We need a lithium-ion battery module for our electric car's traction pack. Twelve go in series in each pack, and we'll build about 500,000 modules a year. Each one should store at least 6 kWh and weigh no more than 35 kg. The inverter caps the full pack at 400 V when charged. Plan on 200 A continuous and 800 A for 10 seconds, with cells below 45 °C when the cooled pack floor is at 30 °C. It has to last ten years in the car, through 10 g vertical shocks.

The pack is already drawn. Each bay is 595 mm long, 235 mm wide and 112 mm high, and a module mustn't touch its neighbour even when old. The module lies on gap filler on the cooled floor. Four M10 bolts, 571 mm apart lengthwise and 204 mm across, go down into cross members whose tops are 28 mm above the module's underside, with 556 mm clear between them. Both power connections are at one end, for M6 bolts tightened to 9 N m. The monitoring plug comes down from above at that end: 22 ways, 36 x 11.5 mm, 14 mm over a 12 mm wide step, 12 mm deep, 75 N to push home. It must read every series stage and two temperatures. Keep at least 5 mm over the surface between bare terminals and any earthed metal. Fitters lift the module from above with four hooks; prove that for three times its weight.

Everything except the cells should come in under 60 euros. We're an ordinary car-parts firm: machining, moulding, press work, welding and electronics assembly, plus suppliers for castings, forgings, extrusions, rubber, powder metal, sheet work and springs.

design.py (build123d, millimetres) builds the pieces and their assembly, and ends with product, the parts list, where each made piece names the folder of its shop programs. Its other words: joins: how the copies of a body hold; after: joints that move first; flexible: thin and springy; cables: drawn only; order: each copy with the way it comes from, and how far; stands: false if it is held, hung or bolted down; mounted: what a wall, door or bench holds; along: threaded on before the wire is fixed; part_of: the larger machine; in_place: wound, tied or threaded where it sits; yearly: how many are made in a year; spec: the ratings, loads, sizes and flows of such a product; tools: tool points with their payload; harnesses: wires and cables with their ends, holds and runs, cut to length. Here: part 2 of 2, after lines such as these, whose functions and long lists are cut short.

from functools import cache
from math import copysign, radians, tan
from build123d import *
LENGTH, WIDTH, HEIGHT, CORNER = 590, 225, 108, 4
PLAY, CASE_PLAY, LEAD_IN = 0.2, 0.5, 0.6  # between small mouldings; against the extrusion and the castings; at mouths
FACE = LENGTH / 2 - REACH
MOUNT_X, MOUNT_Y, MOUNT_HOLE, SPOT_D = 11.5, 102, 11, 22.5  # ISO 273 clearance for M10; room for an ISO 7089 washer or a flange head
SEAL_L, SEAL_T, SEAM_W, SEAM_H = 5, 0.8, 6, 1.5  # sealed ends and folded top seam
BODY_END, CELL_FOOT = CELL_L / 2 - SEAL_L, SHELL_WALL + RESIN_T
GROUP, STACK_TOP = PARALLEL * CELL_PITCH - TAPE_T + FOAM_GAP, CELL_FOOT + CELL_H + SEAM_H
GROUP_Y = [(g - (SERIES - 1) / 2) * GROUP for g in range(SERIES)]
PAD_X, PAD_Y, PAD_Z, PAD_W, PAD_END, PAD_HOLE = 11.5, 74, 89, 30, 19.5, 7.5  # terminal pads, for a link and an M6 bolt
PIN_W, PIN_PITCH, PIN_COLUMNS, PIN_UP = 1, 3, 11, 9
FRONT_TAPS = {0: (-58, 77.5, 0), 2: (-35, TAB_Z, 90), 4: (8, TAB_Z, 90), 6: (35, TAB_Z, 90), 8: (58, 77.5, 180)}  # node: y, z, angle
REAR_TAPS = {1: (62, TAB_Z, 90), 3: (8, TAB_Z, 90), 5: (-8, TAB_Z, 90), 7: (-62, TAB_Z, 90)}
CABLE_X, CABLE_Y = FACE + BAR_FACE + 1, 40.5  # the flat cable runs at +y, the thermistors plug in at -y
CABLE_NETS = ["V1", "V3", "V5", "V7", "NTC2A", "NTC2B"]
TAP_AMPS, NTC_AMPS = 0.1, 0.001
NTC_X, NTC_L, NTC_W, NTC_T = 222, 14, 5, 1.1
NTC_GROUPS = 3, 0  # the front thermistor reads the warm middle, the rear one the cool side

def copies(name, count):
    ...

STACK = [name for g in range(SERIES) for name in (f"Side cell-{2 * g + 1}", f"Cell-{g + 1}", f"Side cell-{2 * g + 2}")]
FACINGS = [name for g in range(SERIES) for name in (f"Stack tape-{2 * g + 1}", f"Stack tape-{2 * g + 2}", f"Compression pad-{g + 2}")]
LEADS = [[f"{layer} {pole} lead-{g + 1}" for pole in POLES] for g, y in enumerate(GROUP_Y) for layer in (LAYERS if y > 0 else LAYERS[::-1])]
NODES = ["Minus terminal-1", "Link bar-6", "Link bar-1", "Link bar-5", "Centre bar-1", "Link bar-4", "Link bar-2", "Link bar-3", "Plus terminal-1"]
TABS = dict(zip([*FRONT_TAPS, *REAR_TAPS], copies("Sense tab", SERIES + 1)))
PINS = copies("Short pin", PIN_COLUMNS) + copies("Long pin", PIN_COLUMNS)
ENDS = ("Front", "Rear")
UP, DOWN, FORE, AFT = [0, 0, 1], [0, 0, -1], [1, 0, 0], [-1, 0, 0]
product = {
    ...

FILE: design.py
    "order": [
        {"group": "socket", "steps": [
            {"put": ["Socket-1"]},
            {"put": PINS[:PIN_COLUMNS], "from": DOWN, "travel": 25},
            {"put": PINS[PIN_COLUMNS:], "from": DOWN, "travel": 25}]},
        {"group": "front circuit", "steps": [
            {"put": ["Front board-1"]},
            {"put": [TABS[n] for n in FRONT_TAPS], "from": FORE, "travel": 10},
            {"put": ["@socket"], "from": FORE, "travel": 15}]},
        {"group": "rear circuit", "steps": [
            {"put": ["Rear board-1"]},
            {"put": [TABS[n] for n in REAR_TAPS], "from": AFT, "travel": 10}]},
        {"group": "front bars", "steps": [
            {"put": ["Front frame-1"]},
            {"put": NODES[::2], "from": FORE, "travel": 20},
            {"put": ["@front circuit"], "from": FORE, "travel": 40}]},
        {"group": "rear bars", "steps": [
            {"put": ["Rear frame-1"]},
            {"put": NODES[1::2], "from": AFT, "travel": 20},
            {"put": ["@rear circuit"], "from": AFT, "travel": 20}]},
        {"group": "front end", "steps": [
            {"put": ["Front plate-1"]},
            {"put": ["Front insulator-1"], "from": AFT, "travel": 35},
            {"put": copies("Terminal nut", 2), "from": UP, "travel": 30}]},
        {"group": "rear end", "steps": [
            {"put": ["Rear plate-1"]},
            {"put": ["Rear insulator-1"], "from": FORE, "travel": 35}]},
        {"put": ["Compression pad-1"]},
        *[{"put": layer, "from": [0, 1, 0], "travel": 30}
          for pouch, foils, facing in zip(STACK, LEADS, FACINGS) for layer in ([pouch, *foils], [facing])],
        {"put": ["@front bars"], "from": FORE, "travel": 30},
        {"put": ["@rear bars"], "from": AFT, "travel": 30},
        {"put": copies("Thermistor", 2), "from": UP, "travel": 10},
        {"put": copies("Thermistor pad", 2), "from": UP, "travel": 10},
        {"put": ["Top cover-1"], "from": UP, "travel": 15},
        # A press squeezes the stack to 218 between two steel blades, 0.5 thick, which go into the shell with it and are drawn out
        {"put": ["Shell-1"], "from": AFT, "travel": LENGTH},
        # The welding fixture holds all four milled feet in one plane; the frames' posts are staked after welding
        {"put": ["@front end"], "from": FORE, "travel": 40},
        {"put": copies("Terminal cap", 2), "from": UP, "travel": 30},
        {"put": ["@rear end"], "from": AFT, "travel": 20},
        {"put": ["Thermal resin-1"], "in_place": "poured"},  # injected as a paste through the floor
    ],
    "harnesses": [
        {"name": "Rear taps", "after": "Thermistor-1",
         "ends": {end: {"board": f"{end} board-1", "ref": "J2", "out": UP} for end in ENDS},
         "holds": {f"tape{k}": {"by": "tape", "on": "Cell-6", "at": [x, CABLE_Y, STACK_TOP + PLAY], "along": AFT} for k, x in enumerate((NTC_X, 0, -NTC_X))},
         "runs": [{"via": ["Front", 51, [CABLE_X, CABLE_Y, STACK_TOP + PLAY], "tape0", NTC_X, "tape1", NTC_X,
                           "tape2", 51, [-CABLE_X, CABLE_Y, STACK_TOP + PLAY], "Rear"], "dressed": True}],
         "cables": [{"kind": "FFC 6-way 1.0 pitch", "from": "Front", "to": "Rear",
                     "cores": [[net, str(k + 1), str(len(CABLE_NETS) - k), "white", NTC_AMPS if "NTC" in net else TAP_AMPS]
                               for k, net in enumerate(CABLE_NETS)]}]},
        *[{"name": f"{end} thermistor", "after": f"Thermistor-{k}",
           "ends": {"ntc": {"on": f"Thermistor-{k}", "by": "lead", "at": [way * (NTC_X + NTC_L / 2), GROUP_Y[g], STACK_TOP + NTC_T / 2],
                            "out": [way, 0, 0], "row": [0, -way, 0], "pitch": 1},
                    "plug": {"board": f"{end} board-1", "ref": "J3", "out": UP}},
           "holds": {"tape": {"by": "tape", "on": "Cell-3", "at": [way * (BODY_END - SEAL_L), -CABLE_Y, STACK_TOP + 1], "along": [way, 0, 0]}},
           "runs": [{"via": ["ntc", run, "tape", 26, [way * CABLE_X, -CABLE_Y, STACK_TOP + 1], "plug"], "dressed": True}],
           "wires": [[f"NTC{k}{leg}", f"ntc.{n}", f"plug.{n}", "AWG30 PTFE black", NTC_AMPS] for n, leg in enumerate("AB", 1)]}
          for k, end, way, g, run in zip((1, 2), ENDS, (1, -1), NTC_GROUPS, (34, 61))],
    ],
    "stands": False,  # bolted down in the pack
    "mounted": ["Front plate-1", "Rear plate-1"],  # by four bolts, which also earth the case; the floor lies on gap filler
    "spec": {
        "size": [LENGTH, WIDTH, HEIGHT], "grams": 31000,
        "volts": 29.4, "amps": 200, "ka": 7, "watts_lost": 160, "cooling": "through the floor to the pack's cold plate",
        "mates": [*[[nut, "M6"] for nut in copies("Terminal nut", 2)], *[[f"{end} plate-1", f"holes {2 * MOUNT_Y}"] for end in ENDS],
                  ["Socket-1", "22-way sensing plug"], ["Shell-1", "flat floor on gap filler"]],
        # Lifted by the lugs of both plates with the pack switched off; its own terminals are always live, so each is capped as its link comes off
        "swap": {"pull": UP, "grip": "Front plate-1", "release": "plug's latch, two terminal bolts, four mounting bolts", "live": False, "tools": True},
        "loads": [{"on": "Shell-1", "newtons": 3000, "way": DOWN},  # its own weight at 10 g, which the resin spreads over the floor
                  {"on": "Plus terminal-1", "newtons": 100, "way": AFT, "at": [FACE + PAD_X, PAD_Y, PAD_Z]},  # a hand on the link
                  {"on": "Socket-1", "newtons": 75, "way": DOWN}],  # pushing the plug home
    },
}
